**Hospital cart transport robot, with its cart**

**Who and why**
- Porters spend much of a shift pushing linen and supply carts. Hospitals want a robot that fetches a loaded cart, takes it to the ward and leaves it there.
- Volume: 200 robots a year, each with one cart.

**Load and duty**
- Moves 300 kg, cart included, at 1.2 m/s, and up and down 5 degree ramps.
- The cart's own wheels stay off the floor in transit. Pick-up takes 5 s at most.
- The cart has three open load levels, 85 kg on any one, under a roof. It is washed and disinfected.
- Works a 12 hour day, rolling about a fifth of it. Recharges within 7 hours, by itself or by plug.

**Building**
- With its cart it passes a 1,100 mm clear door and turns round inside a 1,600 mm circle.
- Crosses 35 mm lift gaps, 5 mm door strips and 10 mm sills, from rest if need be.
- Robot without cart: 140 kg and 1,450 mm high at most, with a touchscreen for standing staff.

**Safety**
- Detects people all round and stops for them, to PL d. Emergency stops within reach at front and rear.
- Finger gaps of at least 25 mm (ISO 13854), or guarded.
- Stays upright when someone pulls at the screen with 150 N.
- One person can push a dead robot away on the level, cart and all, with 150 N at most.

**Cost**
- EUR 15,000 to make, with one cart.
- EUR 80,000 for all tooling.

---

**What the ramp asks**

I budget 115 kg for the robot, so 415 kg roll when it is laden. On 5 degrees the slope takes 415 x 9.81 x sin 5° = 355 N. With an estimated 90 N of rolling drag that makes 445 N. Two driven wheels of 173 mm then need 445 x 0.0865 / 2 = 19.2 Nm each, at 132 rpm for 1.2 m/s. I choose direct-drive hub motors of 20 Nm rated and 50 Nm peak. The margin is thin, and every 10 kg costs 0.4 Nm. So the deck is 10 mm aluminium, about 13 kg. Steel of equal stiffness would add about 13 kg and eat most of what is left.

Servo gearmotors are the alternative. A 60 mm servo with its reducer is 195 mm long, and two of them on the axle line would fill the middle of the chassis, where I want the lift motor. Hub motors keep it free. The axle lies at mid-length for turning on the spot.

**Keeping the driven wheels on the floor**

A rigid chassis with castors at both ends fails at the ramp's foot. With contacts 293 mm ahead and about 352 mm behind, a 5 degree break leaves the driven wheels 14 mm in the air. Springs that press them down don't suit both loads: 445 N at a grip of 0.5 needs 890 N of pressure, out of an empty robot's 1,128 N.

So each driven wheel sits on a rocker. The arm turns on a 20 mm pin 110 mm ahead of the axle and carries a front castor at its other end. The wheels' load then grows with the payload, to about 34 % of the laden weight, or 1,384 N for the two. The arms are milled 6061, 28 mm thick. The fixed 25 mm wheel shaft with its 13 mm cable bore sees 692 N x 85 mm = 59 Nm at the arm's face, about 41 MPa. Doubled for shocks, and with a notch factor of 3 at the keyway, that is about 250 MPa, against some 450 MPa of fatigue strength in 42CrMo4.

A rocker also lets the nose dip. Under each tail a preloaded spring waits 2 mm below the arm; the two add 78 Nm once someone pulls the screen forward, and a stop ends the dip at 4 degrees. The rear castors are staggered by 37 mm, so only one is in a 35 mm lift gap at a time. Their wheels trail on sprung links that give at a sill, so the driven wheel on that side keeps its load.

**Raising 300 kg in a low space**

The deck stands at 230 mm when down and rises 60 mm. With 27 kg of deck, deck frame, skirt and posts the lift needs 3.2 kN. A scissor has to fit in the 96 mm between the top plate and the lowered deck frame. With 400 mm arms and 60 mm between its pins it lies at 8.6 degrees, and its foot must be pushed with 3.2 / tan 8.6° = 21 kN. Four upright screws avoid that, but need four nuts and a drive round all of them.

I choose one flat ball screw and two linked cross shafts. The nut pulls two 60 mm levers on the front shaft, tie rods turn the rear shaft, and four 60 mm cranks raise the deck on cam followers. As levers and cranks have equal radii and swing 30 degrees either way, the force passes nearly one to one. The cost target favours this: one screw and ten laser-cut plates.

The motor gives 0.64 Nm x 10 x 2π / 5 mm x 0.8 = 6.4 kN at the screw; after linkage losses I rate the lift at 5 kN. It runs at 20 mm/s, so the stroke takes 3 s.

The cart stands 160 mm behind the axle, so the rear cranks bear most of it: about 1.44 kN each. That acts 86 mm outside the bearing block and bends the 25 mm shaft with 124 Nm. The tie rod's 1.92 kN, 51 mm outside the block, adds 98 Nm at right angles. Together they make 158 Nm, or 103 MPa, a third of the 305 MPa at which normalised C45 yields. The front shaft's keyways under the levers, which see bending and torque together, are still to be worked out for fatigue. Four ground posts in ball bushes take side loads. Steel stops bound both ends.

**A cart that the scanners can see past**

Two safety scanners stand at opposite corners, and each sees 243 degrees with no cart on. They scan 185 mm above the floor. The cart's low rails must miss that plane twice: they top out at 176 mm when it stands, and start at 192 mm when it is carried. The cart is welded from 304 tube, sheet and wire, as it is washed. Three ribs stiffen each of the three load shelves.

The mast stands at the front, clear of the cart, with the screen leaning back 28 degrees.

**Stopping**

A safety controller reads scanners, wheel speeds, five stop buttons and bumpers, and cuts the drives and the brakes' supply. Two 40 Nm spring-applied brakes give 925 N. One alone gives 462 N, more than the slope's 355 N, but with the nose uphill its tyre must then grip at about 0.6, and the robot could swing round that wheel. So at each start the motors test each brake, and a weak one keeps the robot parked. Downhill from 1.2 m/s they need 0.52 m, if the tyres grip at 0.67. At a grip of 0.5 it is 0.89 m, plus 0.18 m for an assumed 0.15 s of delay. The speed gained in that delay can add another 0.2 m, so a 1.2 m field can be too short. Its length, up to 3 m, is to be set by braking tests. A twist-lock handle at the rear opens both brakes by cable, without power.

**Two hundred a year**

The frame is laser-cut S355, welded into a box 90 mm deep. The shaft blocks' seats are milled after welding, so distortion doesn't reach the bores. I estimate that injection moulds for both body shells would use up the tooling money, so these and the black covers are thermoformed ABS, which asks for leaning walls and routed openings. Moulds go to smaller pieces: wheel arches, hub caps, hatch and head. Small curved pieces are printed in PA12. The mast gets its own extrusion die, as one profile holds screw ports and cable duct.

Motors, brakes, castors, ball screw, scanners, drivers and the 48 V, 16 Ah battery are bought.

**Leads, assembly and service**

A cable trunk on posts crosses both shafts, and another runs on the floor beside the lift drive. Motor leads leave through the wheel shafts. Shells and mast have their own plugs.

The order is frame, rockers, lift drive, shafts, electronics, deck frame, shells, mast, deck. The deck slides in from the rear round the mast, and a small gate closes its slot. The battery comes out through the rear hatch.

**Check against the brief**

- 300 kg at 1.2 m/s on 5 degrees: to be tested. The sum gives 19.2 of 20 Nm, but it rests on an estimated drag and a robot not yet weighed. The climb needs an estimated grip of 0.39 laden and 0.49 empty at the ramp's foot; wet floors are to be tested.
- Cart off the floor: met, 46 mm on the level and about 25 mm at a ramp's foot.
- Pick-up: met, 3 s of the 5 s allowed.
- Three levels of 85 kg: to be tested.
- Washing: to be tested. Hemmed shelf edges and riveted corner plates can hold water, so drains or seals are to be worked out.
- 12 hours: 2.4 h at 175 W and 9.6 h asleep at 20 W take 612 of 768 Wh. The powers are estimates, to be tested. At half duty it lasts about 6 hours.
- Recharge: 4 A less 1.2 A for the waking robot fills 16 Ah in 5.7 h; to be tested. Charging by itself also needs a dock for the rear contacts, still to be designed.
- Door: met, 926 of 1,100 mm with the cart's castors turned outward.
- Turning: met, 1,430 of 1,600 mm.
- Lift gap: to be tested. 5 mm strip from rest: an estimated 420 N plus 90 N of drag, over the 462 N rated but under the 1,156 N peak; to be tested.
- 10 mm sill from rest: missed. It needs about 590 N plus the drag, which the motors have at their peak, but the nearer tyre is at the limit of its grip. The robot must take it rolling. Larger castors would need a higher deck. Would the buyer let a robot that has stopped at a sill back off and take a run? With the sill between its tyres and castors that run is under 0.3 m, to be tested.
- Mass: to be weighed. Height: met, 1,278 of 1,450 mm. The touchscreen's middle is 1,167 mm up, for standing staff to try.
- Detection all round: to be tested, as the carried cart's posts stand in the scanners' plane and cast narrow shadows. The plane also passes the low rails by only 7 to 9 mm; beam height and tilt are to be worked out.
- PL d: the scanners and controller are rated for it; the whole chain is to be validated.
- Emergency stops: met at the front, with one 820 mm up on the mast. Missed at the rear, where the button sits only 130 mm up and under the carried cart. For the bare robot another sits 780 mm up on the mast's back, in series with the front one; it lies 0.8 m in from the rear bumper, so whether short staff reach it is to be tried. Both mast buttons need a yellow ring behind them (ISO 13850), like the low rear one's. The cart needs a stop button at hand height on its rear, lit only while live; deck contacts that stand washing are to be worked out for it.
- Finger gap: between deck and body to be measured. It is 26.5 mm over the black cover. The cover's upper screw heads lie in 2 mm dishes, as on a flat cover they would leave a bare 25 mm, which the deck's coat alone can use up. Over the scanners only 3 mm remain, so switch pads there stop the lift. Missed under the cart: its bearers' pads stand 14 mm over the lowered deck, and that gap closes unguarded at pick-up. The lift may close it only while the scanners see nobody within reach of the cart; the fields for this, and whether a leg can hide behind the post next to each scanner, are to be worked out and tested. Missed round the tyres too, which turn 14 mm inside open wheel arches. A cover must close each arch's open side, within the bumper's width and under the scanners' plane. The tyre can rise to 3 mm below that plane, so over it the cover must be a soft lip. Its fixing is to be worked out, and the lip is to be tested.
- 150 N at the screen: about 170 N estimated, to be tested.
- Pushing by hand: about 90 N estimated, to be tested. The lift has no hand drive, so a dead robot leaves with its cart on.
- Cost and tooling: not costed; quotes against both targets are needed before release. Thermoformed shells, laser-cut linkage and the single screw serve them.

The model that follows doesn't have the charging dock, the cart's stop button, the mast buttons' yellow rings and the arch covers yet. These and the fields for the watched pick-up hold up its release. So does the sill, until the buyer agrees to the run-up and a test bears it out.

design.py (build123d, millimetres) builds the pieces and their assembly, and ends with product, the parts list, where each made piece names the folder of its shop programs. Its other words: bodies: what moves as one, the first standing still; joins: how the copies of a body hold; joints: a tree, each at 0 in the pose drawn; stops: copies that meet at the end of a range; loops: pins that close a linkage; couples: gears, screws, belts and cables; followers: pushed along until they touch; rolls: how it runs on the floor; springs: their two ends; cables: drawn only; order: each copy with the way it comes from, and how far; show: about six seconds of the product at work; along: threaded on before the wire is fixed; carries: the load of its use; yearly: how many are made in a year; spec: the ratings, loads, sizes and flows of such a product; drives: what moves each axis; tools: tool points with their payload; unit: two parts of one bought reducer or screw. Part 1 of 6:

FILE: design.py
"""A 300 kg cart transport robot, with the cart that it carries. The front is toward -y."""
import math
from functools import cache

from build123d import *


SIDES = (1, -1)  # the robot's left, then its right
UP, DOWN, AHEAD, ASTERN = (0, 0, 1), (0, 0, -1), (0, -1, 0), (0, 1, 0)
LOW = (Align.CENTER, Align.CENTER, Align.MIN)
HIGH = (Align.CENTER, Align.CENTER, Align.MAX)
PITCH = {3: 0.5, 4: 0.7, 5: 0.8, 6: 1, 8: 1.25, 10: 1.5}
CLEAR = {3: 3.4, 4: 4.5, 5: 5.5, 6: 6.6, 8: 9}
SUNK_HEAD = 2.24  # ISO 10642 head, in thread diameters
LEAD_IN, BUSH_PRESS = 0.5, 0.05


def four(x, y):
    return [(sx * x, sy * y) for sy in (-1, 1) for sx in SIDES]


def ring(pcd, count, start=0):
    return [(pcd / 2 * cos(start + 360 * k / count), pcd / 2 * sin(start + 360 * k / count)) for k in range(count)]


def around(centres, pattern):
    return [(x + u, y + v) for x, y in centres for u, v in pattern]


def sin(angle):
    return math.sin(math.radians(angle))


def cos(angle):
    return math.cos(math.radians(angle))


def tan(angle):
    return math.tan(math.radians(angle))


# Body in plan: straight sides, round corners, bowed ends
HALF_W, HALF_L, CORNER_R, BOW_R = 312, 454.5, 140, 1100
CORNER_X = HALF_W - CORNER_R
BOW_ANGLE = math.degrees(math.asin(CORNER_X / (BOW_R - CORNER_R)))
CORNER_Y = HALF_L - BOW_R + (BOW_R - CORNER_R) * cos(BOW_ANGLE)

# Shells, black rim covers, bumpers
SHELL_T, SHELL_LOW, SHELL_KNEE, SHELL_TOP, SHELL_LEAN = 3, 28, 155, 171, 2.6
SHOULDER_IN, FLANGE_IN, SHELL_EDGE_R = 28, 62, 8
ARCH_R, ARCH_T, ARCH_X, ARCH_FOOT_T, DRAFT = 104, 3, 238, 4, 1
ARCH_SCREWS = [(x, y) for x in (250, 280) for y in (-113, 113)]
PANEL_LOW, PANEL_TOP, PANEL_HALF_LOW, PANEL_HALF_TOP, PANEL_T, PANEL_LAP = 60, 148, 160, 193, 2, 8
WINDOW_X, WINDOW_W, WINDOW_H = 105, 38, 15
PATCH_W, PATCH_H, PATCH_R, PATCH_SUNK, PATCH_PLAY, PATCH_LAP = 66, 30, 8, 0.5, 0.5, 4  # the covers round the cameras' windows
LIGHT_LOW, LIGHT_FROM, LIGHT_TO, LIGHT_TAIL, LIGHT_DEEP, LENS_T = 129, -78, 68, 12, 11, 3  # along the corner's diagonal face
STOP_Z, STOP_U, STOP_SUNK, BEZEL_U, BEZEL_L, BEZEL_H, BEZEL_T = 82, -27, 14, -17, 58, 38, 2
CREASE_Z, CREASE_FROM, CREASE_TO, CREASE_FOOT, CREASE_R, CREASE_DEEP = 115, 17, 62, (184, 58), 5, 1
HATCH_W, HATCH_LOW, HATCH_SCREW_X, HATCH_GRIP = 270, 50, 70, 4
SOCKET_X, PANEL_HOLE, HATCH_PLAY, BEZEL_PLAY = 168, 16.2, 0.5, 0.3
RIBBON_LEADS_X, RIBBON_LEAD_Z, RIBBON_LEAD_HOLE, LIGHT_LEAD_U = (76, -59.5), SHELL_LOW + 7.5, 4, -50
RELEASE_X, RELEASE_Z, RELEASE_L, RELEASE_PULL = 165, 130, 45, 16  # the handle that frees the wheel brakes; the rear stop button stands opposite
STOP_LUG_AT, STOP_LUG_HOLE, LEGEND = 8.3, 3, (21, 38, 0.5)
RIM_T, RIM_LOW, RIM_TOP, RIM_IN, RIM_LEAN, RIM_EDGE_R, RIM_GAP = 2.5, 171.5, 193.5, 36, 3.5, 6, 8  # low enough to leave fingers 25 mm under the deck (ISO 13854)
RIM_STEP_Z, RIM_STEP_LEAN, RIM_STEP_R, RIM_STEP_BACK, RIM_STEP_BEND = 176.5, 10, 4, 44, 30
RIM_DISH, RIM_DISH_D = 2, 10.4  # the upper screws' heads lie sunk, so that they take nothing from the fingers' gap
SIGHT_SIDE, SIGHT_END = 9, 18  # a lidar looks past the wheel arch and past the mast at these angles, so each sees 243 degrees
BUMPER_LOW, BUMPER_TOP, BUMPER_OUT, RIBBON_T, RIBBON_H = 27, 49, 8, 2, 10  # set high, as the nose dips 24 mm at the foot of a 5 degree ramp
BUMPER_SEAM_Y, BUMPER_SEAM = 165, 1
BUMPER_STEP = SHELL_LOW + RIBBON_H + 2
HIGH_POSTS, LOW_POSTS = [(262, -270), (140, -396)], [(-140, -396), (-262, -270)]  # under the black cover's two levels
SHELL_POSTS = HIGH_POSTS + LOW_POSTS
ALL_HIGH, ALL_LOW, ALL_POSTS = (posts + [(-x, -y) for x, y in posts] for posts in (HIGH_POSTS, LOW_POSTS, SHELL_POSTS))

# Welded frame
FLOOR_Z, FLOOR_T, FLOOR_IN = SHELL_LOW, 4, 4
FLOOR_TOP = FLOOR_Z + FLOOR_T
PLATE_Z, PLATE_T, PLATE_IN = 110, 8, 38
PLATE_TOP = PLATE_Z + PLATE_T
RAIL_IN, RAIL_OUT, CROSS_Y = 100, 142, 243
WEB_X, WEB_L, WEB_HOLE, WEB_HOLES_Y, WEB_LEAD_HOLE, WEB_LEAD_Z, WEB_LOOM_Y = 130, 780, 44, (-330, -214, 75, 330), 40, 85, 185
GUSSET_Y, GUSSET_TO, STAY_FROM, STAY_TO = 245, 266, 246, 272
BAY_X, BAY_Y, BRAKE_BAY_X, BRAKE_BAY_Y = 226, 100.5, 182, 56
CASTOR_X, CASTOR_Y, CASTOR_STAGGER = 205, 315, 37  # the rear pair is staggered, so that only one is in a lift's 35 mm gap at a time
FRONT_CASTORS, REAR_CASTORS = [(s * CASTOR_X, -CASTOR_Y) for s in SIDES], [(CASTOR_X, CASTOR_Y + CASTOR_STAGGER), (-CASTOR_X, CASTOR_Y)]
CASTORS = FRONT_CASTORS + REAR_CASTORS
CASTOR_D, CASTOR_H, CASTOR_TRAIL, CASTOR_PLATE, CASTOR_PLATE_T, CASTOR_BOLTS = 80, 102, 22, (70, 100), 4, four(25, 40)
CASTOR_HOLE, CASTOR_SWAY, CASTOR_PLAY, LOBE_R = 132, 10, 5, 58
# The rear castors' wheels trail on sprung links, preloaded just over their laden share: at a sill the link gives, and the drive wheel on that side keeps its load
SPRUNG_TRAIL, LINK_RUN, LINK_RISE, LINK_GIVE, LINK_R, CHEEK_T, CASTOR_GAP, YOKE_LOW = 19, 28, 16, 17, 9, 4, 38, -19
CASTOR_SPRING_D, CASTOR_SPRING_WIRE, CASTOR_SPRING_X, CASTOR_SPRING_Y, CASTOR_SPRING_LOW = 20, 3, 38, 21, -74  # each 470 N as fitted, 15 N/mm

# Hub motors: z runs outward along the axle from the swing arm's face
WHEEL_D, AXLE_X = 173, 184
AXLE_Z = WHEEL_D / 2
DRUM_D, DRUM_BORE, DRUM_FROM, DRUM_TO, COVER_T, SPIGOT_H = 160, 144, 53, 117, 4, 2
COVER_SCREWS, COVER_THREAD, CAP_SCREWS = ring(151, 10), 8, ring(120, 5, 18)
STATOR_D, STACK_FROM, STACK_TO, STATOR_SEAT, STATOR_FROM, OUTER_SEAT, END_FLOAT = 132, 60, 110, 26, 76, 101, 1  # the outboard bearing floats
STATOR_BORE, WINDING_IN, WINDING_OUT, WINDING_H = 64, 88, 124, 4
BEARING_W, SEAL_FROM, SEAL_W, SEAL_BORE, SEAL_D, SHAFT_END, THREAD_END = 12, 33, 7, 32, 42, 113, -41
LEAD_BORE, LEAD_SLOT_AT, LEAD_SLOT_L, LEAD_SLOT_W, LEAD_OUT = 13, 66, 19, 9, 71  # the 8 mm motor lead sweeps through a slot into the bore
AXLE_FLANGE, AXLE_FLANGE_T, HUB_BOSS, HUB_BOSS_TO = 44, 4, 58, 59
BRAKE_D, BRAKE_L, BRAKE_SCREWS, DOG_D, DOG_FLATS, DOG_FROM, DOG_TO = 128, 28, ring(60, 4, 45), 48, 42, 20, 32
BRAKE_DISC_D, BRAKE_LEVER_AT, BRAKE_LEVER_R, BRAKE_LEVER_LEAN, BRAKE_LEVER_TURN = 110, 14, 78, 40, 12
ARM_KEY_AT, STATOR_KEY_AT, KEY_L, MAGNET_AT = -14, 88, 20, 117
CAP_D, CAP_T, CAP_SPOKES, CAP_RIM_HOLE, CAP_RIM_HOLES = 158, 4, 10, 4, ring(144, 6)

# Suspension: each swing arm is a rocker that carries a drive wheel behind its pivot and a front castor ahead of it.
# The drive wheels so keep to the floor over a 5 degree break, and bear 34 % of the laden weight.
# Under each tail a preloaded spring waits against its post's head. On a flat floor it takes no load off the wheels; when the nose is pressed down, both add 78 N m to what holds it up
ARM_T, PIVOT_Y, PIVOT_Z, PIVOT_D, PIVOT_BORE, AXLE_BOSS_R = 28, -110, 80, 20, 23, 38
PIVOT_BOSS_R = CASTOR_H - PIVOT_Z
ARM_X = AXLE_X - ARM_T / 2
AXLE_D, POST_THREAD = 25, 20
NOSE_Y, NOSE_LOW, BUMP_Y = -248, 62, -220
OUTRIGGER_T, OUTRIGGER_IN, OUTRIGGER_OUT, OUTRIGGER_END, OUTRIGGER_SCREWS_Y = 12, 146, 181, -166, (-234, -206, -178)
TAIL_LOW, TAIL_TOP, TAIL_END, SPRING_Y, TAIL_HOLE = 108, 122, 124, 105, 22
LUG_OFF, LUG_FOOT, RIB_H, RIB_CHORD, RIB_TOE = ARM_T / 2 + 2, 56, 53, 18, 12
SPRING_D, SPRING_WIRE, SPRING_COILS, SPRING_FREE = 30, 2.8, 10, 128  # 180 N as fitted, 224 N at the stop
POST_D, POST_HEAD_D, POST_HEAD_H, PAD_D, PAD_T = 12, 16, 4, 22, 9
PLUNGER_D, PLUNGER_FLANGE, PLUNGER_T, PLUNGER_GAP, PLUNGER_TRAVEL = 23, 32, 4, 2, 14  # it stops the nose at 4 degrees, before the bumper meets the floor
PLUNGER_TOP = TAIL_LOW - PLUNGER_GAP
SPRING_L = PLUNGER_TOP - PLUNGER_T - FLOOR_TOP

# Lift
DECK_W, DECK_L, DECK_T, DECK_R, DECK_BOW = 600, 860, 10, 120, 1200
DECK_DOWN, STROKE, LIFTED = 230, 60, 15
DECK_TOP = DECK_DOWN + LIFTED
DECK_SCREWS = four(195, 185) + four(130, 290)
DECK_PLAY, GATE_Y, GATE_HALF, GATE_LAP, GATE_R, GATE_PLAY = 2.5, -403.5, 70, 5, 10, 0.3  # a gate ahead of the mast lets the deck come off
GATE_SCREWS = [(s * 59, -416) for s in SIDES]
CARRIER_T, CARRIER_X, CARRIER_Y, CARRIER_CUT, CARRIER_R, SKIRT_T, SKIRT_H = 6, 227, 352, 96, 3, 2, 82
SKIRT_PLAY, SKIRT_JOINT = 0.1, 1
CARRIER_Z = DECK_TOP - DECK_T - CARRIER_T
SHAFTS_Y, SHAFT_Z, SHAFT_D, SHAFT_HALF = (-155, 245), 144, 25, 212
CRANK_R, TIE_R, LEVER_R, CRANK_T, CRANK_X, LEVER_X, HUB_R, EYE_R = 60, 45, 60, 20, 186, 38, 22, 13
SWING = math.degrees(math.asin(STROKE / 2 / CRANK_R))
CRANK_TURN = math.degrees(math.asin((STROKE / 2 - LIFTED) / CRANK_R))
ROLLER_D, ROLLER_W, TRACK_T, TRACK_W, TRACK_AHEAD, TRACK_SLOT, TRACK_SCREW = 22, 12, 12, 56, 56, 33, 18
ROLLER_Z = SHAFT_Z - CRANK_R * sin(CRANK_TURN)
STUD_D, STUD_L, STUD_SHANK, STUD_WASHER_T = 10, 23, 11, 3  # cam follower KR22
ROLLER_X = CRANK_X + CRANK_T + STUD_WASHER_T
TRACK_X = ROLLER_X + 1 + TRACK_T / 2
TRACKS = [(s * TRACK_X, y - TRACK_AHEAD) for y in SHAFTS_Y for s in SIDES]
BLOCK_X, BLOCK_T, BLOCK_L, BLOCK_W, BLOCK_FOOT, BLOCK_SCREW, BLOCK_ROOT_R, BUFFER_H = 118, 24, 78, 36, 17, 31, 6, 20
BLOCK_SEAT, BLOCK_SEAT_R, BLOCK_SEAT_DEEP, DOWEL_D, DOWEL_L, DOWEL_Y = (52, 88), 10, 1, 6, 14, 17  # the four seats and their dowel holes are cut in one set-up after welding
DOWEL_SLOT_W, DOWEL_SLOT_RUN, DOWEL_SLOT_DEEP = DOWEL_D + 0.1, 1, DOWEL_L / 2 + 1  # one dowel locates a block; the other only clocks it, in a slot
DOWEL_SEAT = DOWEL_D - 0.02  # reamed undersize, so that the top plate grips its dowels
REST_H, REST_FLATS, REST_HEX, REST_TIP, REST_STUD = 20, 10, 5, 6, 11  # a steel foot DIN 6320 on each block is the lift's lower hard stop
BLOCK_Z = PLATE_TOP - BLOCK_SEAT_DEEP
BLOCK_H = CARRIER_Z - LIFTED - REST_H - BLOCK_Z
BLOCKS = [(s * BLOCK_X, y) for y in SHAFTS_Y for s in SIDES]
SPACER, SPACER_FROM, LEVER_HUB_R = (26, 32), BLOCK_X + BLOCK_T / 2 + 2, 24
ROD_T, ROD_W, LINK_L, PIN_D, PIN_ROOT_D, PIN_ROOT_L = 8, 18, 110, 12, 10, 16
TIE_L = SHAFTS_Y[1] - SHAFTS_Y[0]
GUIDES, GUIDE_D, GUIDE_THREAD, GUIDE_BOLTS, GUIDE_SEAT, GUIDE_ACCESS = four(108, 312), 20, 15, ring(43, 4, 30), 1.5, 11
GUIDE_L = CARRIER_Z + GUIDE_SEAT - LIFTED + STROKE - PLATE_Z
GUIDE_Z = CARRIER_Z + GUIDE_SEAT - GUIDE_L

# Lift drive
SCREW_Z, SCREW_SHOULDER, SCREW_L, SCREW_LEAD, REDUCTION = 84, -190, 140, 5, 10
BED_T, BED_W, BED_FROM, BED_TO = 10, 140, -335, -95
BED_TOP = FLOOR_TOP + BED_T
BED_SCREWS = [(s * 60, y) for y in (-320, -215, -110) for s in SIDES]
RAIL_X, RAIL_L, RAIL_Y, RAIL_PITCH, CARRIAGE_H, CARRIAGE_BOLTS = 40, 120, -265, 40, 16, four(12.5, 10)
RAIL_SCREWS = [(s * RAIL_X, RAIL_Y + k * RAIL_PITCH) for s in SIDES for k in (-1, 0, 1)]
NUT_BLOCK_T, NUT_BLOCK_TOP, NUT_D, NUT_BOLTS, NUT_SCREW_GRIP = 32, 108, 36, ring(47, 4, 45), 27
NUT_BLOCK_W, NUT_BLOCK_Z = 2 * (LEVER_X + CRANK_T), BED_TOP + CARRIAGE_H
STAND_W, STAND_TOP = 64, 114
THRUST_T, THRUST_WALL, THRUST_BORE, THRUST_PASS, THRUST_CAP_T, THRUST_CAP_W, THRUST_BOLTS = 27, 5, 35, 28, 5, 54, four(19, 19)
THRUST_Y = SCREW_SHOULDER - THRUST_WALL + THRUST_T  # its rear face
BRACKET_T, REDUCER_Y, REDUCER_L, REDUCER_PILOT, REDUCER_BOLTS = 15, -100, 80, 40, ring(52, 4, 45)
MOTOR_W, MOTOR_L, MOTOR_BOLTS, COUPLING_Y = 60, 115, ring(70, 4, 45), -157
COUPLING_D, COUPLING_L, CLAMP_X, CLAMP_SEAT, COUPLING_CLAMPS, INPUT_L, INPUT_CLAMP = 32, 40, 11.5, 3.5, (6, 34), 40, 28
THRUST_FEET = [(x, 8 - THRUST_T) for x in (24, 8, -8, -24)] + [(s * 16, -6) for s in SIDES]  # across, and from the rear face: the front row bears the load, the rear row a run against the lower stop
BRACKET_FEET = [(s * 22, -BRACKET_T / 2) for s in SIDES]
STAND_SCREWS = around([(0, THRUST_Y)], THRUST_FEET) + around([(0, REDUCER_Y)], BRACKET_FEET)
LIMITS, LIMIT_BOLTS, LIMIT_FACE = [(0, -212), (0, -318)], [(s * 4, 7) for s in SIDES], -9  # they sense the nut block 2 mm before the hard stops


def lever_eye(turn):
    return SHAFTS_Y[0] + LEVER_R * sin(turn), SHAFT_Z - LEVER_R * cos(turn)


def nut_y(turn):
    y, z = lever_eye(turn)
    return y - math.sqrt(LINK_L**2 - (z - SCREW_Z) ** 2)


NUT_Y = nut_y(CRANK_TURN)

# Electrics
TRAY_T, TRAY_W, TRAY_FROM, TRAY_TO, TRAY_HOLE, TRAY_HOLE_D = 5, 280, -110, 204, (66, 62), 40
TRAY_TOP = PLATE_TOP + TRAY_T
TRAY_SCREWS = [(s * 120, y) for y in (-95, 45) for s in SIDES] + [(s * 120, 196) for s in SIDES]
WHEEL_DRIVER, WHEEL_DRIVER_AT, LIFT_DRIVER, LIFT_DRIVER_AT = (97, 150, 31), (-58, -28), (75, 110, 30), (62, -48)
COMPUTER, COMPUTER_AT, CONVERTER, CONVERTER_AT = (108, 140, 45), (222, 186), (98, 130, 36), (-222, 186)
SAFETY, SAFETY_AT, CONTACTORS, CONTACTOR_D, CONTACTOR_H = (64, 120, 45), (0, -280), [(s * 28, 305) for s in SIDES], 40, 48
CONTACTOR_FEET, CONTACTOR_STUDS, CONTACTOR_STUD_H, STUD_BOOT_R = [(0, s * 25) for s in SIDES], [(0, s * 10) for s in SIDES], 8, 6
POWER_BOARD, POWER_AT, MOTION_BOARD, MOTION_AT = (120, 125), (-62, 126), (100, 80), (62, 145)
BOARD_T, BOARD_POST, BOARD_STUD, BOARD_EDGE, SOCKET_H = 1.6, 10, 4, 5, 16
POWER_PLUGS = {"battery": (-32, 40), "dock": (-8, 54), "socket": (14, 54), "sense": (36, 55), "switch": (32, 40), "wheels": (0, -50), "lift": (24, -50), "converter": (51, 26), "contactors": (-12, -8)}
MOTION_PLUGS = {"limits": (-32, -33), "drives": (-16, -33), "head": (0, -33), "safety": (16, -33), "front lights": (32, -33), "supply": (-32, 33), "battery": (-16, 33), "charge": (0, 33), "rear lights": (16, 33), "computer": (32, 33)}
BATTERY, BATTERY_Y, BATTERY_Z, PLUG_L = (160, 300, 58), 115, 50, 15
SLIDE_IN, SLIDE_OUT, SLIDE_LIP, SLIDE_SCREWS_Y = 64, 92, 10, (150, 380)
PLUG_SCREWS = [(s * 45, BATTERY_Y - PLUG_L / 2) for s in SIDES]
CONTACT_X, CONTACT_Y, CONTACT_Z, CONTACT_D, CONTACT_H, INSULATOR = 110, 424, 80, 24, 13, (30, 20, 70)
INSULATOR_SCREWS = around([(s * CONTACT_X, CONTACT_Y) for s in SIDES], [(-8, 0), (8, 0)])
LIDAR_AT, LIDAR_D, LIDAR_W, LIDAR_H, LIDAR_BODY_H, LIDAR_SPINE = (-225, -349), 72, 80, 80, 26, 33  # safety scanners; their plane lies 50 over their base, between the cart's low rails as they stand and as they are carried
LIDAR_POST, LIDAR_PLATE_T, LIDAR_SUNK, LIDAR_FEET, LIDAR_SLIDE = 18, 4, 5, [(s * 46.5, v) for v in (12, -16) for s in SIDES], 40
PINCH_PAD_D, PINCH_PAD_T = 62, 2  # the lowered deck comes within 3 of the scanners, so a switch pad on each stops the lift
LIDAR = Location((*LIDAR_AT, 0), (0, 0, 135))  # its y looks out of the front right corner; the other stands at the rear left
LIDAR_POSTS = [(s * u, v) for u, v in ((48, -2), (66, -29)) for s in SIDES]
LIDAR_HOLE = LIDAR_D + 3
LIDAR_POST_HOLES = [(k * p.X, k * p.Y) for k in SIDES for p in ((LIDAR * Pos(*post)).position for post in LIDAR_POSTS)]
CAMERA, CAMERA_Y, CAMERA_PLATE_T, CAMERA_FOOT_Y, CAMERA_SCREW = (54, 18, 25), -424, 3, -392, 18
CAMERA_SCREWS = around([(s * WINDOW_X, CAMERA_FOOT_Y) for s in SIDES], [(-CAMERA_SCREW, 0), (CAMERA_SCREW, 0)])

COMPUTER_SOCKETS, SAFETY_SOCKETS = 6, 6  # one for each lead; the safety controller has two such rows

# Harness: a trunk on posts over both cross shafts, a trunk on the floor beside the lift drive, and flat lanes under the skirt's ends
TIE_BASE, TIE_STRAP, TIE_W, TIE_STUD = 4, 1.2, 5, 4
TRUNK_LOOP, FLOOR_LOOP, FLAT_LOOP, SMALL_LOOP = (29, 12), (11, 23), (29, 6), (11, 11)
TRUNK_X, TRUNK_PITCH, TRAY_POST, PLATE_POST, BLOCK_POST, SCANNER_POST = 7, 5.5, 45, 50, 55, 25
TRUNK_FRONT, TRUNK_REAR, FLOOR_TRUNK_X, LANES, LANE_TIE_X = -186, 268, 79, (53, 58, 65, 70.5, 76), 64.5
TRAY_POSTS, SIDE_POSTS = [(TRUNK_X, y) for y in (-100, -45, 40, 120, 197)], [(-132, 152), (130, 178)]
PLATE_POSTS, SCANNER_POSTS = [(x, TRUNK_REAR) for x in (LANE_TIE_X, 0, -LANE_TIE_X)], [(-122, -375), (122, 375)]
FLOOR_TIES, CROSS_TIE = [(112, 105)] + [(FLOOR_TRUNK_X, y) for y in (0, -85, -165, -290)], (38, -348)
FLAT_TIES, MOTOR_TIES = [(s * LANE_TIE_X, y) for y in (-363, 330, 363) for s in SIDES], [(s * 88, -76) for s in SIDES]
BOWDEN_D, BOWDEN_X, BOWDEN_Y, CLIP_SCREW = 4, 160, 342, 9
BOWDEN_CLIPS = [Location((x, y, PLATE_TOP), (0, 0, turn)) for x, y, turn in ((BOWDEN_X, 272, 180), (-BOWDEN_X, 272, 0), (0, BOWDEN_Y, -90))]
CABLE_WAY, CABLE_WAY_Y, DOCK_HOLES, DOCK_HOLE_D = (160, 30), -333, [(s * CONTACT_X, 392) for s in SIDES], 20
# Each shell's leads end in plugs, which go in from above through the gap between shell and skirt; the mast's plug mates as the mast is set down
SHELL_PLUG, SHELL_SOCKET_H, SHELL_SOCKET_SCREWS = (13, 18, 16), 14, [(0, 15), (0, 24)]
SHELL_SOCKETS = [Location((s * sum(LANES[:2]) / 2, end * 380, PLATE_TOP), (0, 0, 90 - 90 * end)) for s, end in ((1, -1), (1, 1), (-1, 1))]  # front, rear signals, rear power
MAST_PLUG, MAST_PLUG_Y, MAST_NOSE, MAST_SOCKET_LOW, MAST_SOCKET_FLANGE = (42, 14, 24), -381, (34, 9, 12), 96, 3
MAST_SOCKET_SCREWS, MAST_PLUG_SCREWS = [(0, MAST_PLUG_Y + s * 16) for s in SIDES], [(s * 15, 134) for s in SIDES]


def flange_holes(size):
    return four(size[0] / 2 - 12, size[1] / 2 - 5)


def board_holes(size):
    return four(size[0] / 2 - BOARD_EDGE, size[1] / 2 - BOARD_EDGE)


DRIVER_SCREWS = around([WHEEL_DRIVER_AT], flange_holes(WHEEL_DRIVER)) + around([LIFT_DRIVER_AT], flange_holes(LIFT_DRIVER))
UNIT_SCREWS = [(x + v, y + u) for (x, y), size in ((COMPUTER_AT, COMPUTER), (CONVERTER_AT, CONVERTER)) for u, v in flange_holes(size)]
BOARD_SCREWS = around([POWER_AT], board_holes(POWER_BOARD)) + around([MOTION_AT], board_holes(MOTION_BOARD))
SAFETY_SCREWS = around([SAFETY_AT], [(v, u) for u, v in flange_holes(SAFETY)]) + around(CONTACTORS, CONTACTOR_FEET)

# Mast and head
MAST_W, MAST_D, MAST_R, MAST_T, MAST_Y, MAST_TOP, MAST_STOP_Z, MAST_PLAY = 92, 46, 14, 3, -386, 1020, 820, 1.5
MAST_PORTS, PORT_D, PORT_BOSS_R, MAST_WAY = four(35, 12), 6.8, 7.5, (48, 20)
NECK_SCREWS, RAIL_HOLES = [(s * 12, 951) for s in SIDES], [(14, 256), (-14, 256), (0, 352)]
MAST_SLOT, MAST_SLOT_Z, MAST_SLOT_LAP = (15, 50), 755, 4
RAIL_STANDOFF, RAIL_FOOT_Z, KEY_NOTCH, KEY_REACH = 15, 122, 1.8, 9.8  # the notch is that of IEC 60947-5-1 for 16 mm buttons
SERVICE, SERVICE_Z, SERVICE_LID, SERVICE_LID_T, SERVICE_SCREWS, RESET_Z, BACK_STOP_Z = (48, 170), 805, (60, 202), 3, four(18, 93), 865, 780  # an opening behind the stop button; its lid carries another one
NECK_SPIGOT, NECK_WAY, NECK_BOLTS = 78, 25, [(s * 24, v) for v in (-62, -98) for s in SIDES]
HEAD_Y, HEAD_Z, HEAD_LEAN, HEAD_T, HEAD_SEAM, HEAD_DEEP = -402, 1167, 28, 2.5, 50, 60
HEAD_ROWS = [(0, 83, 124, -124, 15, 15), (3, 84.5, 127, -126, 17, 17), (HEAD_SEAM, 85.5, 140, -135, 18, 26)]  # depth, half width, top, bottom, corner radii
BACK_ROWS = [HEAD_ROWS[-1], (HEAD_DEEP, 79, 134, -130, 14, 22)]
GLASS, GLASS_T, GLASS_PLAY, PICTURE, LCD = (160, 242), 1.5, 1, (132, 211), (141, 226, 6)
HEAD_SCREWS, HEAD_FACE_T, HEAD_BACK_T, HEAD_BOSS, TOWER_FLOOR = [(s * 76.5, v) for v in (95, -85) for s in SIDES], 4, 4, 12, 3
CHIN_SLOT, CHIN_DEEP, CHIN_CAMERA = (46, 10), 20, (56, 14, 16)
SBC, SBC_V, SBC_POST, SPEAKER_V, SPEAKER_D = (100, 72), 25, 8, 98, 40

# Cart
CART_W, CART_L, CART_Y, CART_TOP, POST_W, CART_TUBE_T = 780, 740, 160, 1490, 35, 1.5
CART_POSTS = around([(0, CART_Y)], four((CART_W - POST_W) / 2, (CART_L - POST_W) / 2))
CART_CASTOR_D, CART_CASTOR_H, CART_CASTOR_TRAIL, CART_CLEAR, FOOT_T = 75, 100, 28, 1, 10  # legs long enough for the deck to set the cart down
FOOT_W, FOOT_OUT = POST_W + 7, 25  # the stems stand so far out that a castor turned inward clears the bumper by 12 mm
CART_CASTORS = [(x + math.copysign(FOOT_OUT, x), y) for x, y in CART_POSTS]
FOOT_Z = CART_CLEAR + CART_CASTOR_H
RAIL_W, BASE_Z, LOW_RAIL_Z, BRACE_LEG, BRACE_SECTION = 30, 292, 162, 65, (12, 20)  # the low rails lie under the lidars' windows when the cart stands, and over them when it is carried
BRACE_PAD, CORNER_PLATE, CORNER_PLATES_Z, RIVET_HOLE = (44, 24, 2), (POST_W - 2, 29, 1), (307, 338), 4.1
SPINE_X, BEARER_L, BEARER_PAD_W, BEARERS_Y = 200, 500, 30, (-50, 340)
SHELVES_Z, SHELF_T, SHELF_H, SHELF_BEND_R = (354, 870, 1220, CART_TOP), 1, 32, 1
SHELF_HEM, SHELF_RIB_W, SHELF_RIB_T, SHELF_RIBS_X = 6, 20, 1.2, (-SPINE_X, 0, SPINE_X)  # for 85 kg a shelf
WIRE_D, WIRE_HOLE, GUARD_D, GUARD_Z, WIRE_LAP, GUARD_WIRES_X = 5, 5.3, 12, 510, 28, [105 * k for k in range(-2, 3)]
WIRE_IN = RAIL_W + WIRE_D / 2  # the uprights lie against the base rails, the cross wires against the posts
WIRES = [(s * (CART_W / 2 - WIRE_IN), 84 * k) for s in SIDES for k in range(-3, 4)] + [(100 * k - 50, CART_L / 2 - WIRE_IN) for k in range(-2, 4)]
SIDE_WIRES_Z, REAR_WIRES_Z = (384, 580, 698, 925, 1030, 1165, 1315, 1435, 1485), (390, 705, 1035, 1170, 1478)  # the last of each ties the uprights' ends behind the top shelf's edge
CART_SPAN_X, CART_SPAN_Y = CART_W - 2 * POST_W, CART_L - 2 * POST_W

# The load: sizes, and places on the shelves
TOTE, TOTE_AT, LINEN_BOX, LINEN_BOX_AT, BIN, BIN_AT = (230, 600, 300), (-226, 140), (380, 400, 250), (85, 40), (125, 160, 205), (-202, 20)
CANISTER, CANISTERS, BOTTLE, BOTTLES = (90, 130, 165), [(-295, 170), (-295, 340)], (62, 165), [(-302, -90), (-10, 260), (75, 260)]
TOWELS, TOWELS_AT, SHEETS, SHEETS_AT = (150, 260, 130, 4), (-55, -30), (280, 260, 135, 5), (195, -30)  # the last figure counts the folds
SCRUBS, SCRUBS_AT, GOWNS, GOWNS_AT = (175, 440, 92, 2), (-252, 60), (180, 300, 108, 4), [(-65, -10), (250, -10)]


# ---------------------------------------------------------------- features that many pieces share
def at(point, axis, across=None):
    return Location(Plane(point, x_dir=across, z_dir=axis))


def lifted(points, z):
    return [(x, y, z) for x, y in points]


def drilled(d, depth):
    Cylinder(d / 2, depth, align=HIGH, mode=Mode.SUBTRACT)


def tapped(d, depth):
    """A blind thread over its deeper core hole."""
    drilled(d, depth)
    drilled(round(d - PITCH[d], 1), depth + 3 * PITCH[d])


def countersunk(d, depth):
    drilled(CLEAR[d], depth)
    Cone(d / 2, SUNK_HEAD * d / 2, (SUNK_HEAD - 1) * d / 2, align=HIGH, mode=Mode.SUBTRACT)


def holes(points, d):
    with Locations(*points):
        Circle(d / 2, mode=Mode.SUBTRACT)


def keyed_bore(d, width, reach):
    """A bore with a DIN 6885 keyway toward +x."""
    Circle(d / 2, mode=Mode.SUBTRACT)
    Rectangle(reach, width, align=(Align.MIN, Align.CENTER), mode=Mode.SUBTRACT)


def turned(profile):
    """A body of revolution about z, from corners (diameter, z)."""
    with BuildPart() as body:
        with BuildSketch(Plane.XZ):
            Polygon(*[(d / 2, z) for d, z in profile], align=None)
        revolve(axis=Axis.Z)
    return body.part


def sleeve(bore, d, length, start=0):
    return turned([(bore, start), (d, start), (d, start + length), (bore, start + length)])


def plate(sketch, thickness):
    with BuildPart() as body:
        extrude(sketch, amount=thickness, dir=UP)
    return body.part


# ---------------------------------------------------------------- standard parts
@cache
def make_screw(standard, d, length):
    head = {"ISO4762": {3: 5.5, 4: 7, 5: 8.5, 6: 10, 8: 13}, "ISO7380": {3: 5.7, 4: 7.6, 5: 9.5, 6: 10.5, 8: 14}, "ISO10642": {d: SUNK_HEAD * d}}[standard][d]
    top = {"ISO4762": d, "ISO7380": 0.55 * d, "ISO10642": 0}[standard]
    crown = {"ISO4762": [(d, 0), (head, 0), (head, 0.9 * d), (head - 0.2 * d, d)], "ISO7380": [(d, 0), (head, 0), (head, 0.1 * d), (0.88 * head, 0.3 * d), (0.55 * head, top)], "ISO10642": [(d, (d - head) / 2), (head, 0)]}[standard]
    blank = turned([(0, -length), (0.8 * d, -length), (d, 0.1 * d - length), *crown, (0, top)])
    with BuildPart() as screw:
        add(blank)
        with BuildSketch(Plane.XY.offset(top)):
            RegularPolygon((0.4 if standard == "ISO4762" else 0.31) * d, 6, major_radius=False)
        extrude(amount=-0.4 * d, mode=Mode.SUBTRACT)
    return screw.part


def make_set_screw(d, length):
    blank = turned([(0, -length), (d - 2, -length), (d, 1 - length), (d, 0), (0, 0)])
    with BuildPart() as screw:
        add(blank)
        with BuildSketch():
            RegularPolygon(d / 4, 6, major_radius=False)
        extrude(amount=-d / 2, mode=Mode.SUBTRACT)
    return screw.part


@cache
def make_flat_head_screw(length):
    """M5, with an ultra-low head."""
    blank = turned([(0, -length), (4, -length), (5, 0.5 - length), (5, 0), (9, 0), (9, 1), (8, 1.5), (0, 1.5)])
    with BuildPart() as screw:
        add(blank)
        with BuildSketch(Plane.XY.offset(1.5)):
            RegularPolygon(1.5, 6, major_radius=False)
        extrude(amount=-2.5, mode=Mode.SUBTRACT)
    return screw.part


def make_blind_rivet(grip):
    return turned([(2.4, 1.4), (5, 1.2), (8, 0.5), (8, 0), (4, 0), (4, -grip), (5.8, -grip - 0.2), (5.8, -grip - 2), (4.2, -grip - 4), (2.4, -grip - 4)])


def make_tapping_screw(d, length):
    blank = turned([(0, -length), (0.6, -length), (d, 0.8 * d - length), (d, 0), (1.9 * d, 0), (1.9 * d, 1.3), (1.25 * d, 2.4), (0, 2.4)])
    with BuildPart() as screw:
        add(blank)
        with Locations(Pos(0, 0, 2.4), Location((0, 0, 2.4), (0, 0, 90))):
            Box(3, 0.7, 2.6, mode=Mode.SUBTRACT)
    return screw.part


def make_shaft_seal():
    return turned([(SEAL_BORE, 0), (SEAL_D, 0), (SEAL_D, SEAL_W), (SEAL_D - 3, SEAL_W), (SEAL_D - 3, 2), (SEAL_BORE + 3, 2), (SEAL_BORE + 3, 5), (SEAL_BORE, 5)])


def make_buffer():
    return turned([(0, -10), (6, -10), (6, 0), (20, 0), (20, BUFFER_H), (0, BUFFER_H)])


@cache
def make_nut(d, flats, height):
    with BuildPart() as nut:
        with BuildSketch():
            RegularPolygon(flats / 2, 6, major_radius=False)
            Circle(d / 2, mode=Mode.SUBTRACT)
        extrude(amount=height)
    return nut.part


@cache
def make_standoff(d, flats, length, stud):
    with BuildPart() as post:
        with BuildSketch():
            RegularPolygon(flats / 2, 6, major_radius=False)
        extrude(amount=length)
        Cylinder(d / 2, stud, align=HIGH)
        with Locations((0, 0, length)):
            drilled(d, stud + 2)
    return post.part


@cache
def make_circlip(groove, thickness, width):
    with BuildPart() as clip:
        with BuildSketch():
            Circle(groove / 2 + width)
            with Locations((0, -groove / 2)):
                Rectangle(10, 2 * width + 2.6)
            Circle(groove / 2, mode=Mode.SUBTRACT)
            Rectangle(3.3, groove, align=(Align.CENTER, Align.MAX), mode=Mode.SUBTRACT)
            holes([(s * 3.3, -groove / 2 - width + 0.5) for s in SIDES], 1.7)
        extrude(amount=thickness)
    return clip.part


def make_bore_circlip(groove, thickness, width):
    with BuildPart() as clip:
        with BuildSketch():
            Circle(groove / 2)
            Circle(groove / 2 - width, mode=Mode.SUBTRACT)
            with Locations((0, 4 - groove / 2)):
                Rectangle(17, 5)
            Rectangle(7.3, groove, align=(Align.CENTER, Align.MAX), mode=Mode.SUBTRACT)
            Circle(groove / 2, mode=Mode.INTERSECT)
            holes([(s * 6, 4.2 - groove / 2) for s in SIDES], 2.5)
        extrude(amount=thickness)
    return clip.part


def make_slotted_nut(d, outside, height):
    with BuildPart() as nut:
        with BuildSketch():
            Circle(outside / 2)
            holes([(0, 0)], d)
            with PolarLocations(outside / 2, 4):
                Rectangle(4, 4, mode=Mode.SUBTRACT)
        extrude(amount=height)
    return nut.part


@cache
def make_bush(bore, d, length, flange):
    """A flanged composite bush (ISO 3547), tight in an H7 seat of diameter d; the flange seats on z = 0."""
    wall, outside = (d - bore) / 2, d + BUSH_PRESS
    return turned([(bore, wall), (flange, wall), (flange, 0), (outside, 0), (outside, wall - length), (bore, wall - length)])


@cache
def make_key(width, height, length, round_ends=True):
    """DIN 6885, along z; it stands on the keyway's floor toward +x."""
    with BuildPart() as key:
        with BuildSketch(Plane.YZ):
            SlotOverall(length, width, rotation=90) if round_ends else Rectangle(width, length)
        extrude(amount=height)
    return key.part


def make_inner_ring(bore, d, width):
    return sleeve(bore, bore + 0.32 * (d - bore), width)


def make_outer_ring(bore, d, width):
    return sleeve(bore + 0.32 * (d - bore) + 0.4, d, width)


def make_insert(d, length):
    return sleeve(d, d + 1, length, -length)


def make_stop_body():
    blank = turned([(0, -30), (15, -30), (15, -11), (16, -11), (16, 0), (20, 0), (20, 4), (13, 4), (13, -2), (0, -2)])
    with BuildPart() as body:
        add(blank)
        with Locations((8, 0, 0)):  # the lug that keeps it from turning
            Box(2, 1.5, 2.5, align=HIGH)
    return body.part


def key_notch():
    """Beside a stop button's hole, toward +x."""
    with BuildSketch() as notch:
        with Locations((KEY_REACH - 2, 0)):
            SlotOverall(4, KEY_NOTCH)
    return notch.sketch


def make_stop_head():
    stem = turned([(0, 2), (12.8, 2), (12.8, 9), (28, 9), (28, 20), (0, 20)])
    with BuildPart() as head:
        add(stem)
        fillet(head.edges().group_by(Axis.Z)[-1].filter_by(GeomType.CIRCLE), 4)
        with BuildSketch(Plane.XY.offset(20)):
            Circle(7.5)
            Circle(6, mode=Mode.SUBTRACT)
        extrude(amount=-0.6, mode=Mode.SUBTRACT)
    return head.part


def make_panel_fitting(collar):
    return turned([(0, -24), (15, -24), (15, -11), (16, -11), (16, 0), (19, 0), (18, collar), (12, collar), (12, collar - 1), (0, collar - 1)])


def make_release_barrel():
    blank = turned([(0, -RELEASE_L), (15, -RELEASE_L), (15, -11), (16, -11), (16, 0), (21, 0), (20, 3), (8.1, 3), (8.1, RELEASE_PULL + 11 - RELEASE_L), (12, RELEASE_PULL + 11 - RELEASE_L), (12, 5 - RELEASE_L), (0, 5 - RELEASE_L)])
    with BuildPart() as barrel:
        add(blank)
        with Locations(*[at((0, s * 2.6, -RELEASE_L), DOWN) for s in SIDES]):  # for the two Bowden cables
            drilled(4.6, 5)
    return barrel.part


def make_release_handle():
    return turned([(0, 5 - RELEASE_L), (11.9, 5 - RELEASE_L), (11.9, 11 - RELEASE_L), (8, 11 - RELEASE_L), (8, 8), (28, 8), (28, 11), (26, 12), (0, 12)])


def make_castor_plate():
    with BuildPart() as top:
        with BuildSketch():
            RectangleRounded(*CASTOR_PLATE, 8)
            holes(CASTOR_BOLTS, CLEAR[8])
        extrude(amount=-CASTOR_PLATE_T)
        Cylinder(27, 9, align=HIGH)  # upper ball race
        Cylinder(6, 20, align=HIGH)  # king pin
        with Locations((0, 0, -19.2)):
            Cylinder(10, 3, align=HIGH)
    return top.part


def make_castor_head():
    return turned([(0, 12), (10, 12), (10, 0), (42, 0), (44, -3), (44, -9), (12, -9), (12, -19.2), (20, -19.2), (20, -22), (0, -22)])


def make_castor_fork(race, height, d, trail, gap, pedal=0):
    """The fork trails toward +y."""
    axle = d / 2 - height
    with BuildPart() as fork:
        with BuildSketch(Plane.YZ):
            with Locations((trail, axle)):
                Circle(11)
            with Locations((0, -20)):
                Rectangle(race - 8, 8)
            make_hull()
        extrude(amount=gap / 2 + 3, both=True)
        with Locations((0, 0, -19)):
            Box(gap, 4 * d, height, align=HIGH, mode=Mode.SUBTRACT)
        with Locations((0, 0, -9.2)):
            Cylinder(race / 2, 9.8, align=HIGH)  # lower ball race
        if pedal:  # the brake's
            with Locations(Location((0, race / 2 - 6, -17), (8, 0, 0))):
                Box(gap - 4, pedal, 3, align=(Align.CENTER, Align.MIN, Align.MIN))
        drilled(12.2, 25)
        with Locations(at((0, trail, axle), (1, 0, 0))):
            Cylinder(5, gap + 16)
        with BuildSketch(*[Plane((s * (gap / 2 + 3), trail, axle), z_dir=(s, 0, 0)) for s in SIDES]):
            RegularPolygon(7, 6, major_radius=False)
        extrude(amount=4)
    return fork.part


SPRUNG_AXLE = Vector(SPRUNG_TRAIL, CASTOR_D / 2 - PLATE_Z)
LINK_PIVOT = SPRUNG_AXLE + Vector(-LINK_RUN, LINK_RISE)
LINK_DROOP = math.degrees(math.atan2(LINK_RISE, LINK_RUN))
CHEEK_X = CASTOR_GAP / 2 + CHEEK_T + 0.2


def make_sprung_fork():
    """Two cheeks under a yoke; a pin under the link takes the preload, and one over it ends the travel."""
    pins = [LINK_PIVOT + Vector(14, k * (LINK_R + 3.02)).rotate(Axis.Z, turn - LINK_DROOP) for k, turn in ((-1, 0), (1, LINK_GIVE))]
    cheeks = [Plane.YZ.offset(x) for x in (CHEEK_X, -CHEEK_X - CHEEK_T)]
    with BuildPart() as fork:
        with BuildSketch(*cheeks):
            with Locations(LINK_PIVOT + Vector(-6, 0), *pins):
                Circle(5)
            with Locations((-5, YOKE_LOW + 1)):
                Rectangle(30, 2)
            make_hull()
        extrude(amount=CHEEK_T)
        with BuildSketch(*[Plane.YZ.offset(x) for x in (CASTOR_GAP / 2, -CHEEK_X)]):
            with Locations(*pins):
                Circle(3)
            with Locations(LINK_PIVOT):
                Circle(5)
        extrude(amount=CHEEK_X - CASTOR_GAP / 2)
        with BuildSketch(Plane.XY.offset(YOKE_LOW)):
            with Locations((0, 6)):
                RectangleRounded(2 * CASTOR_SPRING_X + CASTOR_SPRING_D + 2, 52, 10)
        extrude(amount=CHEEK_T)
        with Locations((0, 0, -9.2)):
            Cylinder(29, 9.8, align=HIGH)  # lower ball race
        drilled(12.2, 25)
    return fork.part


def make_castor_link():
    with BuildPart() as link:
        with BuildSketch(*[Plane.YZ.offset(x) for x in (CASTOR_GAP / 2, -CASTOR_GAP / 2 - CHEEK_T)]):
            SlotCenterPoint((LINK_PIVOT + SPRUNG_AXLE) / 2, SPRUNG_AXLE, 2 * LINK_R)
            holes([LINK_PIVOT], 10.1)
        extrude(amount=CHEEK_T)
        with Locations(at((0, SPRUNG_AXLE.X, SPRUNG_AXLE.Y), (1, 0, 0))):
            Cylinder(5, CASTOR_GAP)
        with Locations(*[(s * (CASTOR_SPRING_X - 4), CASTOR_SPRING_Y, CASTOR_SPRING_LOW) for s in SIDES]):  # the springs' seats
            Box(CASTOR_SPRING_D + 8, CASTOR_SPRING_D, CHEEK_T, align=HIGH)
    return link.part


def make_castor_wheel(d, width, gap):
    with BuildPart() as wheel:
        Cylinder(d / 2, width)
        fillet(wheel.edges().filter_by(GeomType.CIRCLE), 5)
        with Locations((0, 0, width / 2), (0, 0, -width / 2)):
            Cylinder(0.33 * d, 8, mode=Mode.SUBTRACT)
        Cylinder(11, gap - 0.4)
        Hole(5.05)
    return wheel.part


# ---------------------------------------------------------------- frame
def plan_path(inset, end=0, half_w=HALF_W, half_l=HALF_L, corner=CORNER_R, bow=BOW_R):
    """The front half of the body's outline, from the left side round to the right."""
    x = half_w - corner
    angle = math.asin(x / (bow - corner))
    y = half_l - bow + (bow - corner) * math.cos(angle)
    side, r = half_w - inset, corner - inset
    join = (x + r * math.sin(angle), -y - r * math.cos(angle))
    with BuildLine() as path:
        Line((side, -end), (side, -y))
        RadiusArc((side, -y), join, r)
        ThreePointArc(join, (0, inset - half_l), (-join[0], join[1]))
        RadiusArc((-join[0], join[1]), (-side, -y), r)
        Line((-side, -y), (-side, -end))
    return path.wire()


def plan(inset, *sizes):
    front = plan_path(inset, 0, *sizes)
    with BuildSketch() as outline:
        with BuildLine():
            add(front)
            mirror(about=Plane.XZ)
        make_face()
    return outline.sketch

MAST_SCREWS = around([(0, MAST_Y)], MAST_PORTS)
SPRING_POSTS = [(s * ARM_X, SPRING_Y) for s in SIDES]
SLIDE_X = (SLIDE_IN + SLIDE_OUT) / 2
SLIDE_SCREWS = [(s * SLIDE_X, y) for s in SIDES for y in SLIDE_SCREWS_Y]
ARCH_FEET = [(s * x, s * y) for s in SIDES for x, y in ARCH_SCREWS]
BLOCK_SCREWS = around(BLOCKS, [(0, -BLOCK_SCREW), (0, BLOCK_SCREW)])
BLOCK_DOWELS = around(BLOCKS, [(0, -DOWEL_Y), (0, DOWEL_Y)])
SOCKET_SCREWS = [tuple((place * Pos(*screw)).position)[:2] for place in SHELL_SOCKETS for screw in SHELL_SOCKET_SCREWS]
CLIP_SCREWS = [tuple((place * Pos(CLIP_SCREW, 0)).position)[:2] for place in BOWDEN_CLIPS]
HARNESS_HOLES = PLATE_POSTS + SCANNER_POSTS + FLAT_TIES + SOCKET_SCREWS + CLIP_SCREWS + MAST_SOCKET_SCREWS
PLATE_END = HALF_L - PLATE_IN - 1.5  # the top plate's straight rear edge


def make_floor_plate():
    outline = plan(FLOOR_IN)
    with BuildSketch() as flat:
        add(outline)
        with Locations(*[(s * HALF_W, 0) for s in SIDES]):  # wheel bays
            RectangleRounded(2 * (HALF_W - BAY_X), 2 * BAY_Y, 10, mode=Mode.SUBTRACT)
            RectangleRounded(2 * (HALF_W - BRAKE_BAY_X), 2 * BRAKE_BAY_Y, 10, mode=Mode.SUBTRACT)
        with Locations(*FRONT_CASTORS):
            SlotCenterToCenter(CASTOR_SWAY, CASTOR_HOLE, rotation=90, mode=Mode.SUBTRACT)
        holes(REAR_CASTORS, CASTOR_HOLE)
        holes(GUIDES, 32)  # for the guide posts' stop washers
        with Locations((0, MAST_Y)):  # for the mast's screws and socket
            RectangleRounded(MAST_W, MAST_D + 10, 8, mode=Mode.SUBTRACT)
        with Locations((0, 265)):
            RectangleRounded(100, 230, 20, mode=Mode.SUBTRACT)
        holes(BED_SCREWS + SPRING_POSTS, CLEAR[6])
        holes(SLIDE_SCREWS + INSULATOR_SCREWS + PLUG_SCREWS, CLEAR[5])
        holes(ARCH_FEET + UNIT_SCREWS + FLOOR_TIES + [CROSS_TIE], 4)
    return plate(flat.sketch, FLOOR_T)


def make_top_plate():
    outline = plan(PLATE_IN)
    with BuildPart() as top:
        with BuildSketch():
            add(outline)
            with Locations(*four(*REAR_CASTORS[0])):
                Circle(LOBE_R)
            with Locations((0, PLATE_END)):
                Rectangle(2 * HALF_W, 20, align=(Align.CENTER, Align.MIN), mode=Mode.SUBTRACT)
            RectangleRounded(2 * RAIL_IN, 2 * CROSS_Y, 12, mode=Mode.SUBTRACT)
            with Locations(*[(s * HALF_W, 0) for s in SIDES]):
                RectangleRounded(2 * (HALF_W - RAIL_OUT), 2 * CROSS_Y, 6, mode=Mode.SUBTRACT)
            width, length = CASTOR_X + CASTOR_PLATE[0] / 2 + CASTOR_PLAY - RAIL_OUT, CASTOR_Y + CASTOR_PLATE[1] / 2 + CASTOR_PLAY
            with Locations(*[(s * (RAIL_OUT + width / 2), -length / 2) for s in SIDES]):  # the front castors' brackets rise through these
                RectangleRounded(width, length, 10, mode=Mode.SUBTRACT)
            with Locations((0, CABLE_WAY_Y)):
                RectangleRounded(*CABLE_WAY, 6, mode=Mode.SUBTRACT)
            holes(GUIDES, GUIDE_D + 2)
            holes(DOCK_HOLES, DOCK_HOLE_D)
            holes(BLOCK_DOWELS, DOWEL_SEAT)
            with Locations((0, MAST_PLUG_Y)):
                RectangleRounded(*MAST_WAY, 4, mode=Mode.SUBTRACT)
            holes(MAST_SCREWS, CLEAR[8])
            holes(around(REAR_CASTORS, CASTOR_BOLTS) + BLOCK_SCREWS, 8)
            holes(around(GUIDES, GUIDE_BOLTS) + ALL_POSTS + TRAY_SCREWS, 5)
            holes(LIDAR_POST_HOLES + CAMERA_SCREWS + SAFETY_SCREWS + HARNESS_HOLES, 4)
        extrude(amount=PLATE_T)
        with BuildSketch(Plane.XY.offset(PLATE_T)):
            with Locations(*BLOCKS):
                RectangleRounded(*BLOCK_SEAT, BLOCK_SEAT_R)
        extrude(amount=-BLOCK_SEAT_DEEP, mode=Mode.SUBTRACT)
        with Locations(*[at((s * HATCH_SCREW_X, PLATE_END, PLATE_T / 2), ASTERN) for s in SIDES]):
            tapped(4, 10)
    return top.part


def make_frame_web():
    with BuildSketch() as flat:
        Rectangle(WEB_L, PLATE_Z - FLOOR_TOP, align=(Align.CENTER, Align.MIN))
        holes([(y, PIVOT_Z - FLOOR_TOP) for y in (*WEB_HOLES_Y, PIVOT_Y)], WEB_HOLE)
        holes([(y, WEB_LEAD_Z - FLOOR_TOP) for y in (0, WEB_LOOM_Y)], WEB_LEAD_HOLE)
    return plate(flat.sketch, FLOOR_T)


def make_frame_gusset():
    length, height = GUSSET_TO - WEB_X - FLOOR_T, PLATE_Z - FLOOR_TOP
    with BuildSketch() as flat:
        Rectangle(length, height, align=(Align.MIN, Align.MIN))
        holes([(length / 2, height / 2)], WEB_HOLE)
    return plate(flat.sketch, FLOOR_T)


def make_corner_stay():
    with BuildSketch() as flat:
        Rectangle(STAY_TO - STAY_FROM, PLATE_Z - FLOOR_TOP, align=(Align.MIN, Align.MIN))
    return plate(flat.sketch, FLOOR_T)


def make_pivot_lug():
    with BuildSketch() as flat:
        Circle(PIVOT_BOSS_R)
        with Locations((0, FLOOR_TOP - PIVOT_Z)):
            Rectangle(LUG_FOOT, RIB_H, align=(Align.CENTER, Align.MIN))
        make_hull()
        Circle(PIVOT_D / 2, mode=Mode.SUBTRACT)
    return plate(flat.sketch, PLATE_T)


def make_pivot_rib():
    """One on each side of a pair of lugs ties them to the web and the top plate, and takes the moment of the overhung wheel."""
    root, height = WEB_X + FLOOR_T, PLATE_Z - FLOOR_TOP
    length = ARM_X + LUG_OFF + PLATE_T - root
    with BuildSketch() as flat:
        Polygon((0, 0), (length + RIB_TOE, 0), (length, RIB_H), (ARM_X - LUG_OFF - root, RIB_H), (RAIL_OUT - root, height), (0, height), align=None)
        with Locations((ARM_X - root, RIB_CHORD)):  # the arm swings in here
            RectangleRounded(2 * LUG_OFF, height, 2, align=(Align.CENTER, Align.MIN), mode=Mode.SUBTRACT)
    return plate(flat.sketch, PLATE_T)


# ---------------------------------------------------------------- suspension and hub motors
def belt(a, ra, b, rb):
    """The outline round two circles, inside the sketch that is open."""
    way = math.degrees(math.atan2(b[1] - a[1], b[0] - a[0]))
    spread = math.degrees(math.acos((ra - rb) / math.dist(a, b)))
    touch = lambda centre, r, k: (centre[0] + r * cos(way + k * spread), centre[1] + r * sin(way + k * spread))
    Polygon(touch(a, ra, -1), touch(b, rb, -1), touch(b, rb, 1), touch(a, ra, 1), align=None)
    for centre, r in ((a, ra), (b, rb)):
        with Locations(centre):
            Circle(r)


ARM_AXLE = (-PIVOT_Y, AXLE_Z - PIVOT_Z)


def swing_arm_outline():
    with BuildSketch() as flat:
        belt((0, 0), PIVOT_BOSS_R, ARM_AXLE, AXLE_BOSS_R)
        with Locations((0, PIVOT_BOSS_R)):
            Rectangle(PIVOT_Y - NOSE_Y, CASTOR_H - NOSE_LOW, align=(Align.MAX, Align.MAX))
        with Locations((ARM_AXLE[0], TAIL_LOW - PIVOT_Z)):
            Rectangle(TAIL_END, TAIL_TOP - TAIL_LOW, align=(Align.MIN, Align.MIN))
        fillet([v for v in flat.vertices() if ARM_AXLE[0] + 10 < v.X < ARM_AXLE[0] + AXLE_BOSS_R or -PIVOT_BOSS_R < v.X < (-8 if v.Y < 0 else 0)], 12)
    return flat.sketch


NOSE_SCREWS, NOSE_BUFFER = [(y - PIVOT_Y, PIVOT_BOSS_R, ARM_T / 2) for y in OUTRIGGER_SCREWS_Y], (BUMP_Y - PIVOT_Y, NOSE_LOW - PIVOT_Z, ARM_T / 2)


def make_swing_arm():
    outline = swing_arm_outline()
    with BuildPart() as arm:
        with BuildSketch():
            add(outline)
            Circle(PIVOT_BORE / 2, mode=Mode.SUBTRACT)
            with Locations(Location(ARM_AXLE, 90)):
                keyed_bore(AXLE_D, SHAFT_KEY, HUB_KEYWAY)
            holes(around([ARM_AXLE], BRAKE_SCREWS), CLEAR[5])
        extrude(amount=ARM_T)
        with Locations(at((SPRING_Y - PIVOT_Y, TAIL_TOP - PIVOT_Z, ARM_T / 2), ASTERN)):
            drilled(TAIL_HOLE, TAIL_TOP - TAIL_LOW)
        with Locations(*[at(place, ASTERN) for place in NOSE_SCREWS]):
            tapped(8, 20)
        with Locations(at(NOSE_BUFFER, AHEAD)):
            tapped(6, 12)
    return arm.part


OUTRIGGER_HOLES = [(ARM_X - CASTOR_X, y + CASTOR_Y) for y in OUTRIGGER_SCREWS_Y]


def make_castor_bracket():
    """The left one, about its castor's axis; turned over, it is the right one."""
    (x, y), inner, outer = (side / 2 for side in CASTOR_PLATE), OUTRIGGER_IN - CASTOR_X, OUTRIGGER_OUT - CASTOR_X
    end, nose = OUTRIGGER_END + CASTOR_Y, NOSE_Y + CASTOR_Y
    with BuildSketch() as flat:
        Polygon((inner, end), (inner, y), (-x, -y), (x, -y), (x, y), (outer, nose), (outer, end), align=None)
        fillet(flat.vertices(), 8)
        holes(OUTRIGGER_HOLES, CLEAR[8])
        holes(CASTOR_BOLTS, 8)
    return plate(flat.sketch, OUTRIGGER_T)


PIVOT_GRIP = 2 * (LUG_OFF + PLATE_T)
PIVOT_SHIM = 1  # shim rings DIN 988 under the pin's head, picked to suit the welded and coated lugs
PIVOT_GROOVE = PIVOT_GRIP + PIVOT_SHIM + 0.2
PIVOT_PIN = [(0, 4), (25, 4), (26, 3.5), (26, 0), (19.96, 0), (19.96, -PIVOT_GROOVE), (19, -PIVOT_GROOVE), (19, -PIVOT_GROOVE - 1.3), (19.96, -PIVOT_GROOVE - 1.3), (19.96, -PIVOT_GROOVE - 2.8), (18, -PIVOT_GROOVE - 3.8), (0, -PIVOT_GROOVE - 3.8)]
POST_H = PLUNGER_TOP - FLOOR_TOP
SPRING_POST = [(0, 0), (POST_D - 1, 0), (POST_D, LEAD_IN), (POST_D, POST_H), (POST_HEAD_D, POST_H), (POST_HEAD_D, POST_H + POST_HEAD_H - 1), (POST_HEAD_D - 2, POST_H + POST_HEAD_H), (0, POST_H + POST_HEAD_H)]
PLUNGER_L = POST_H - PAD_T - PLUNGER_TRAVEL
PLUNGER = [(POST_D + 0.3, 0), (PLUNGER_D - 2, 0), (PLUNGER_D, 1), (PLUNGER_D, PLUNGER_L - PLUNGER_T), (PLUNGER_FLANGE, PLUNGER_L - PLUNGER_T), (PLUNGER_FLANGE, PLUNGER_L), (POST_D + 0.3, PLUNGER_L)]
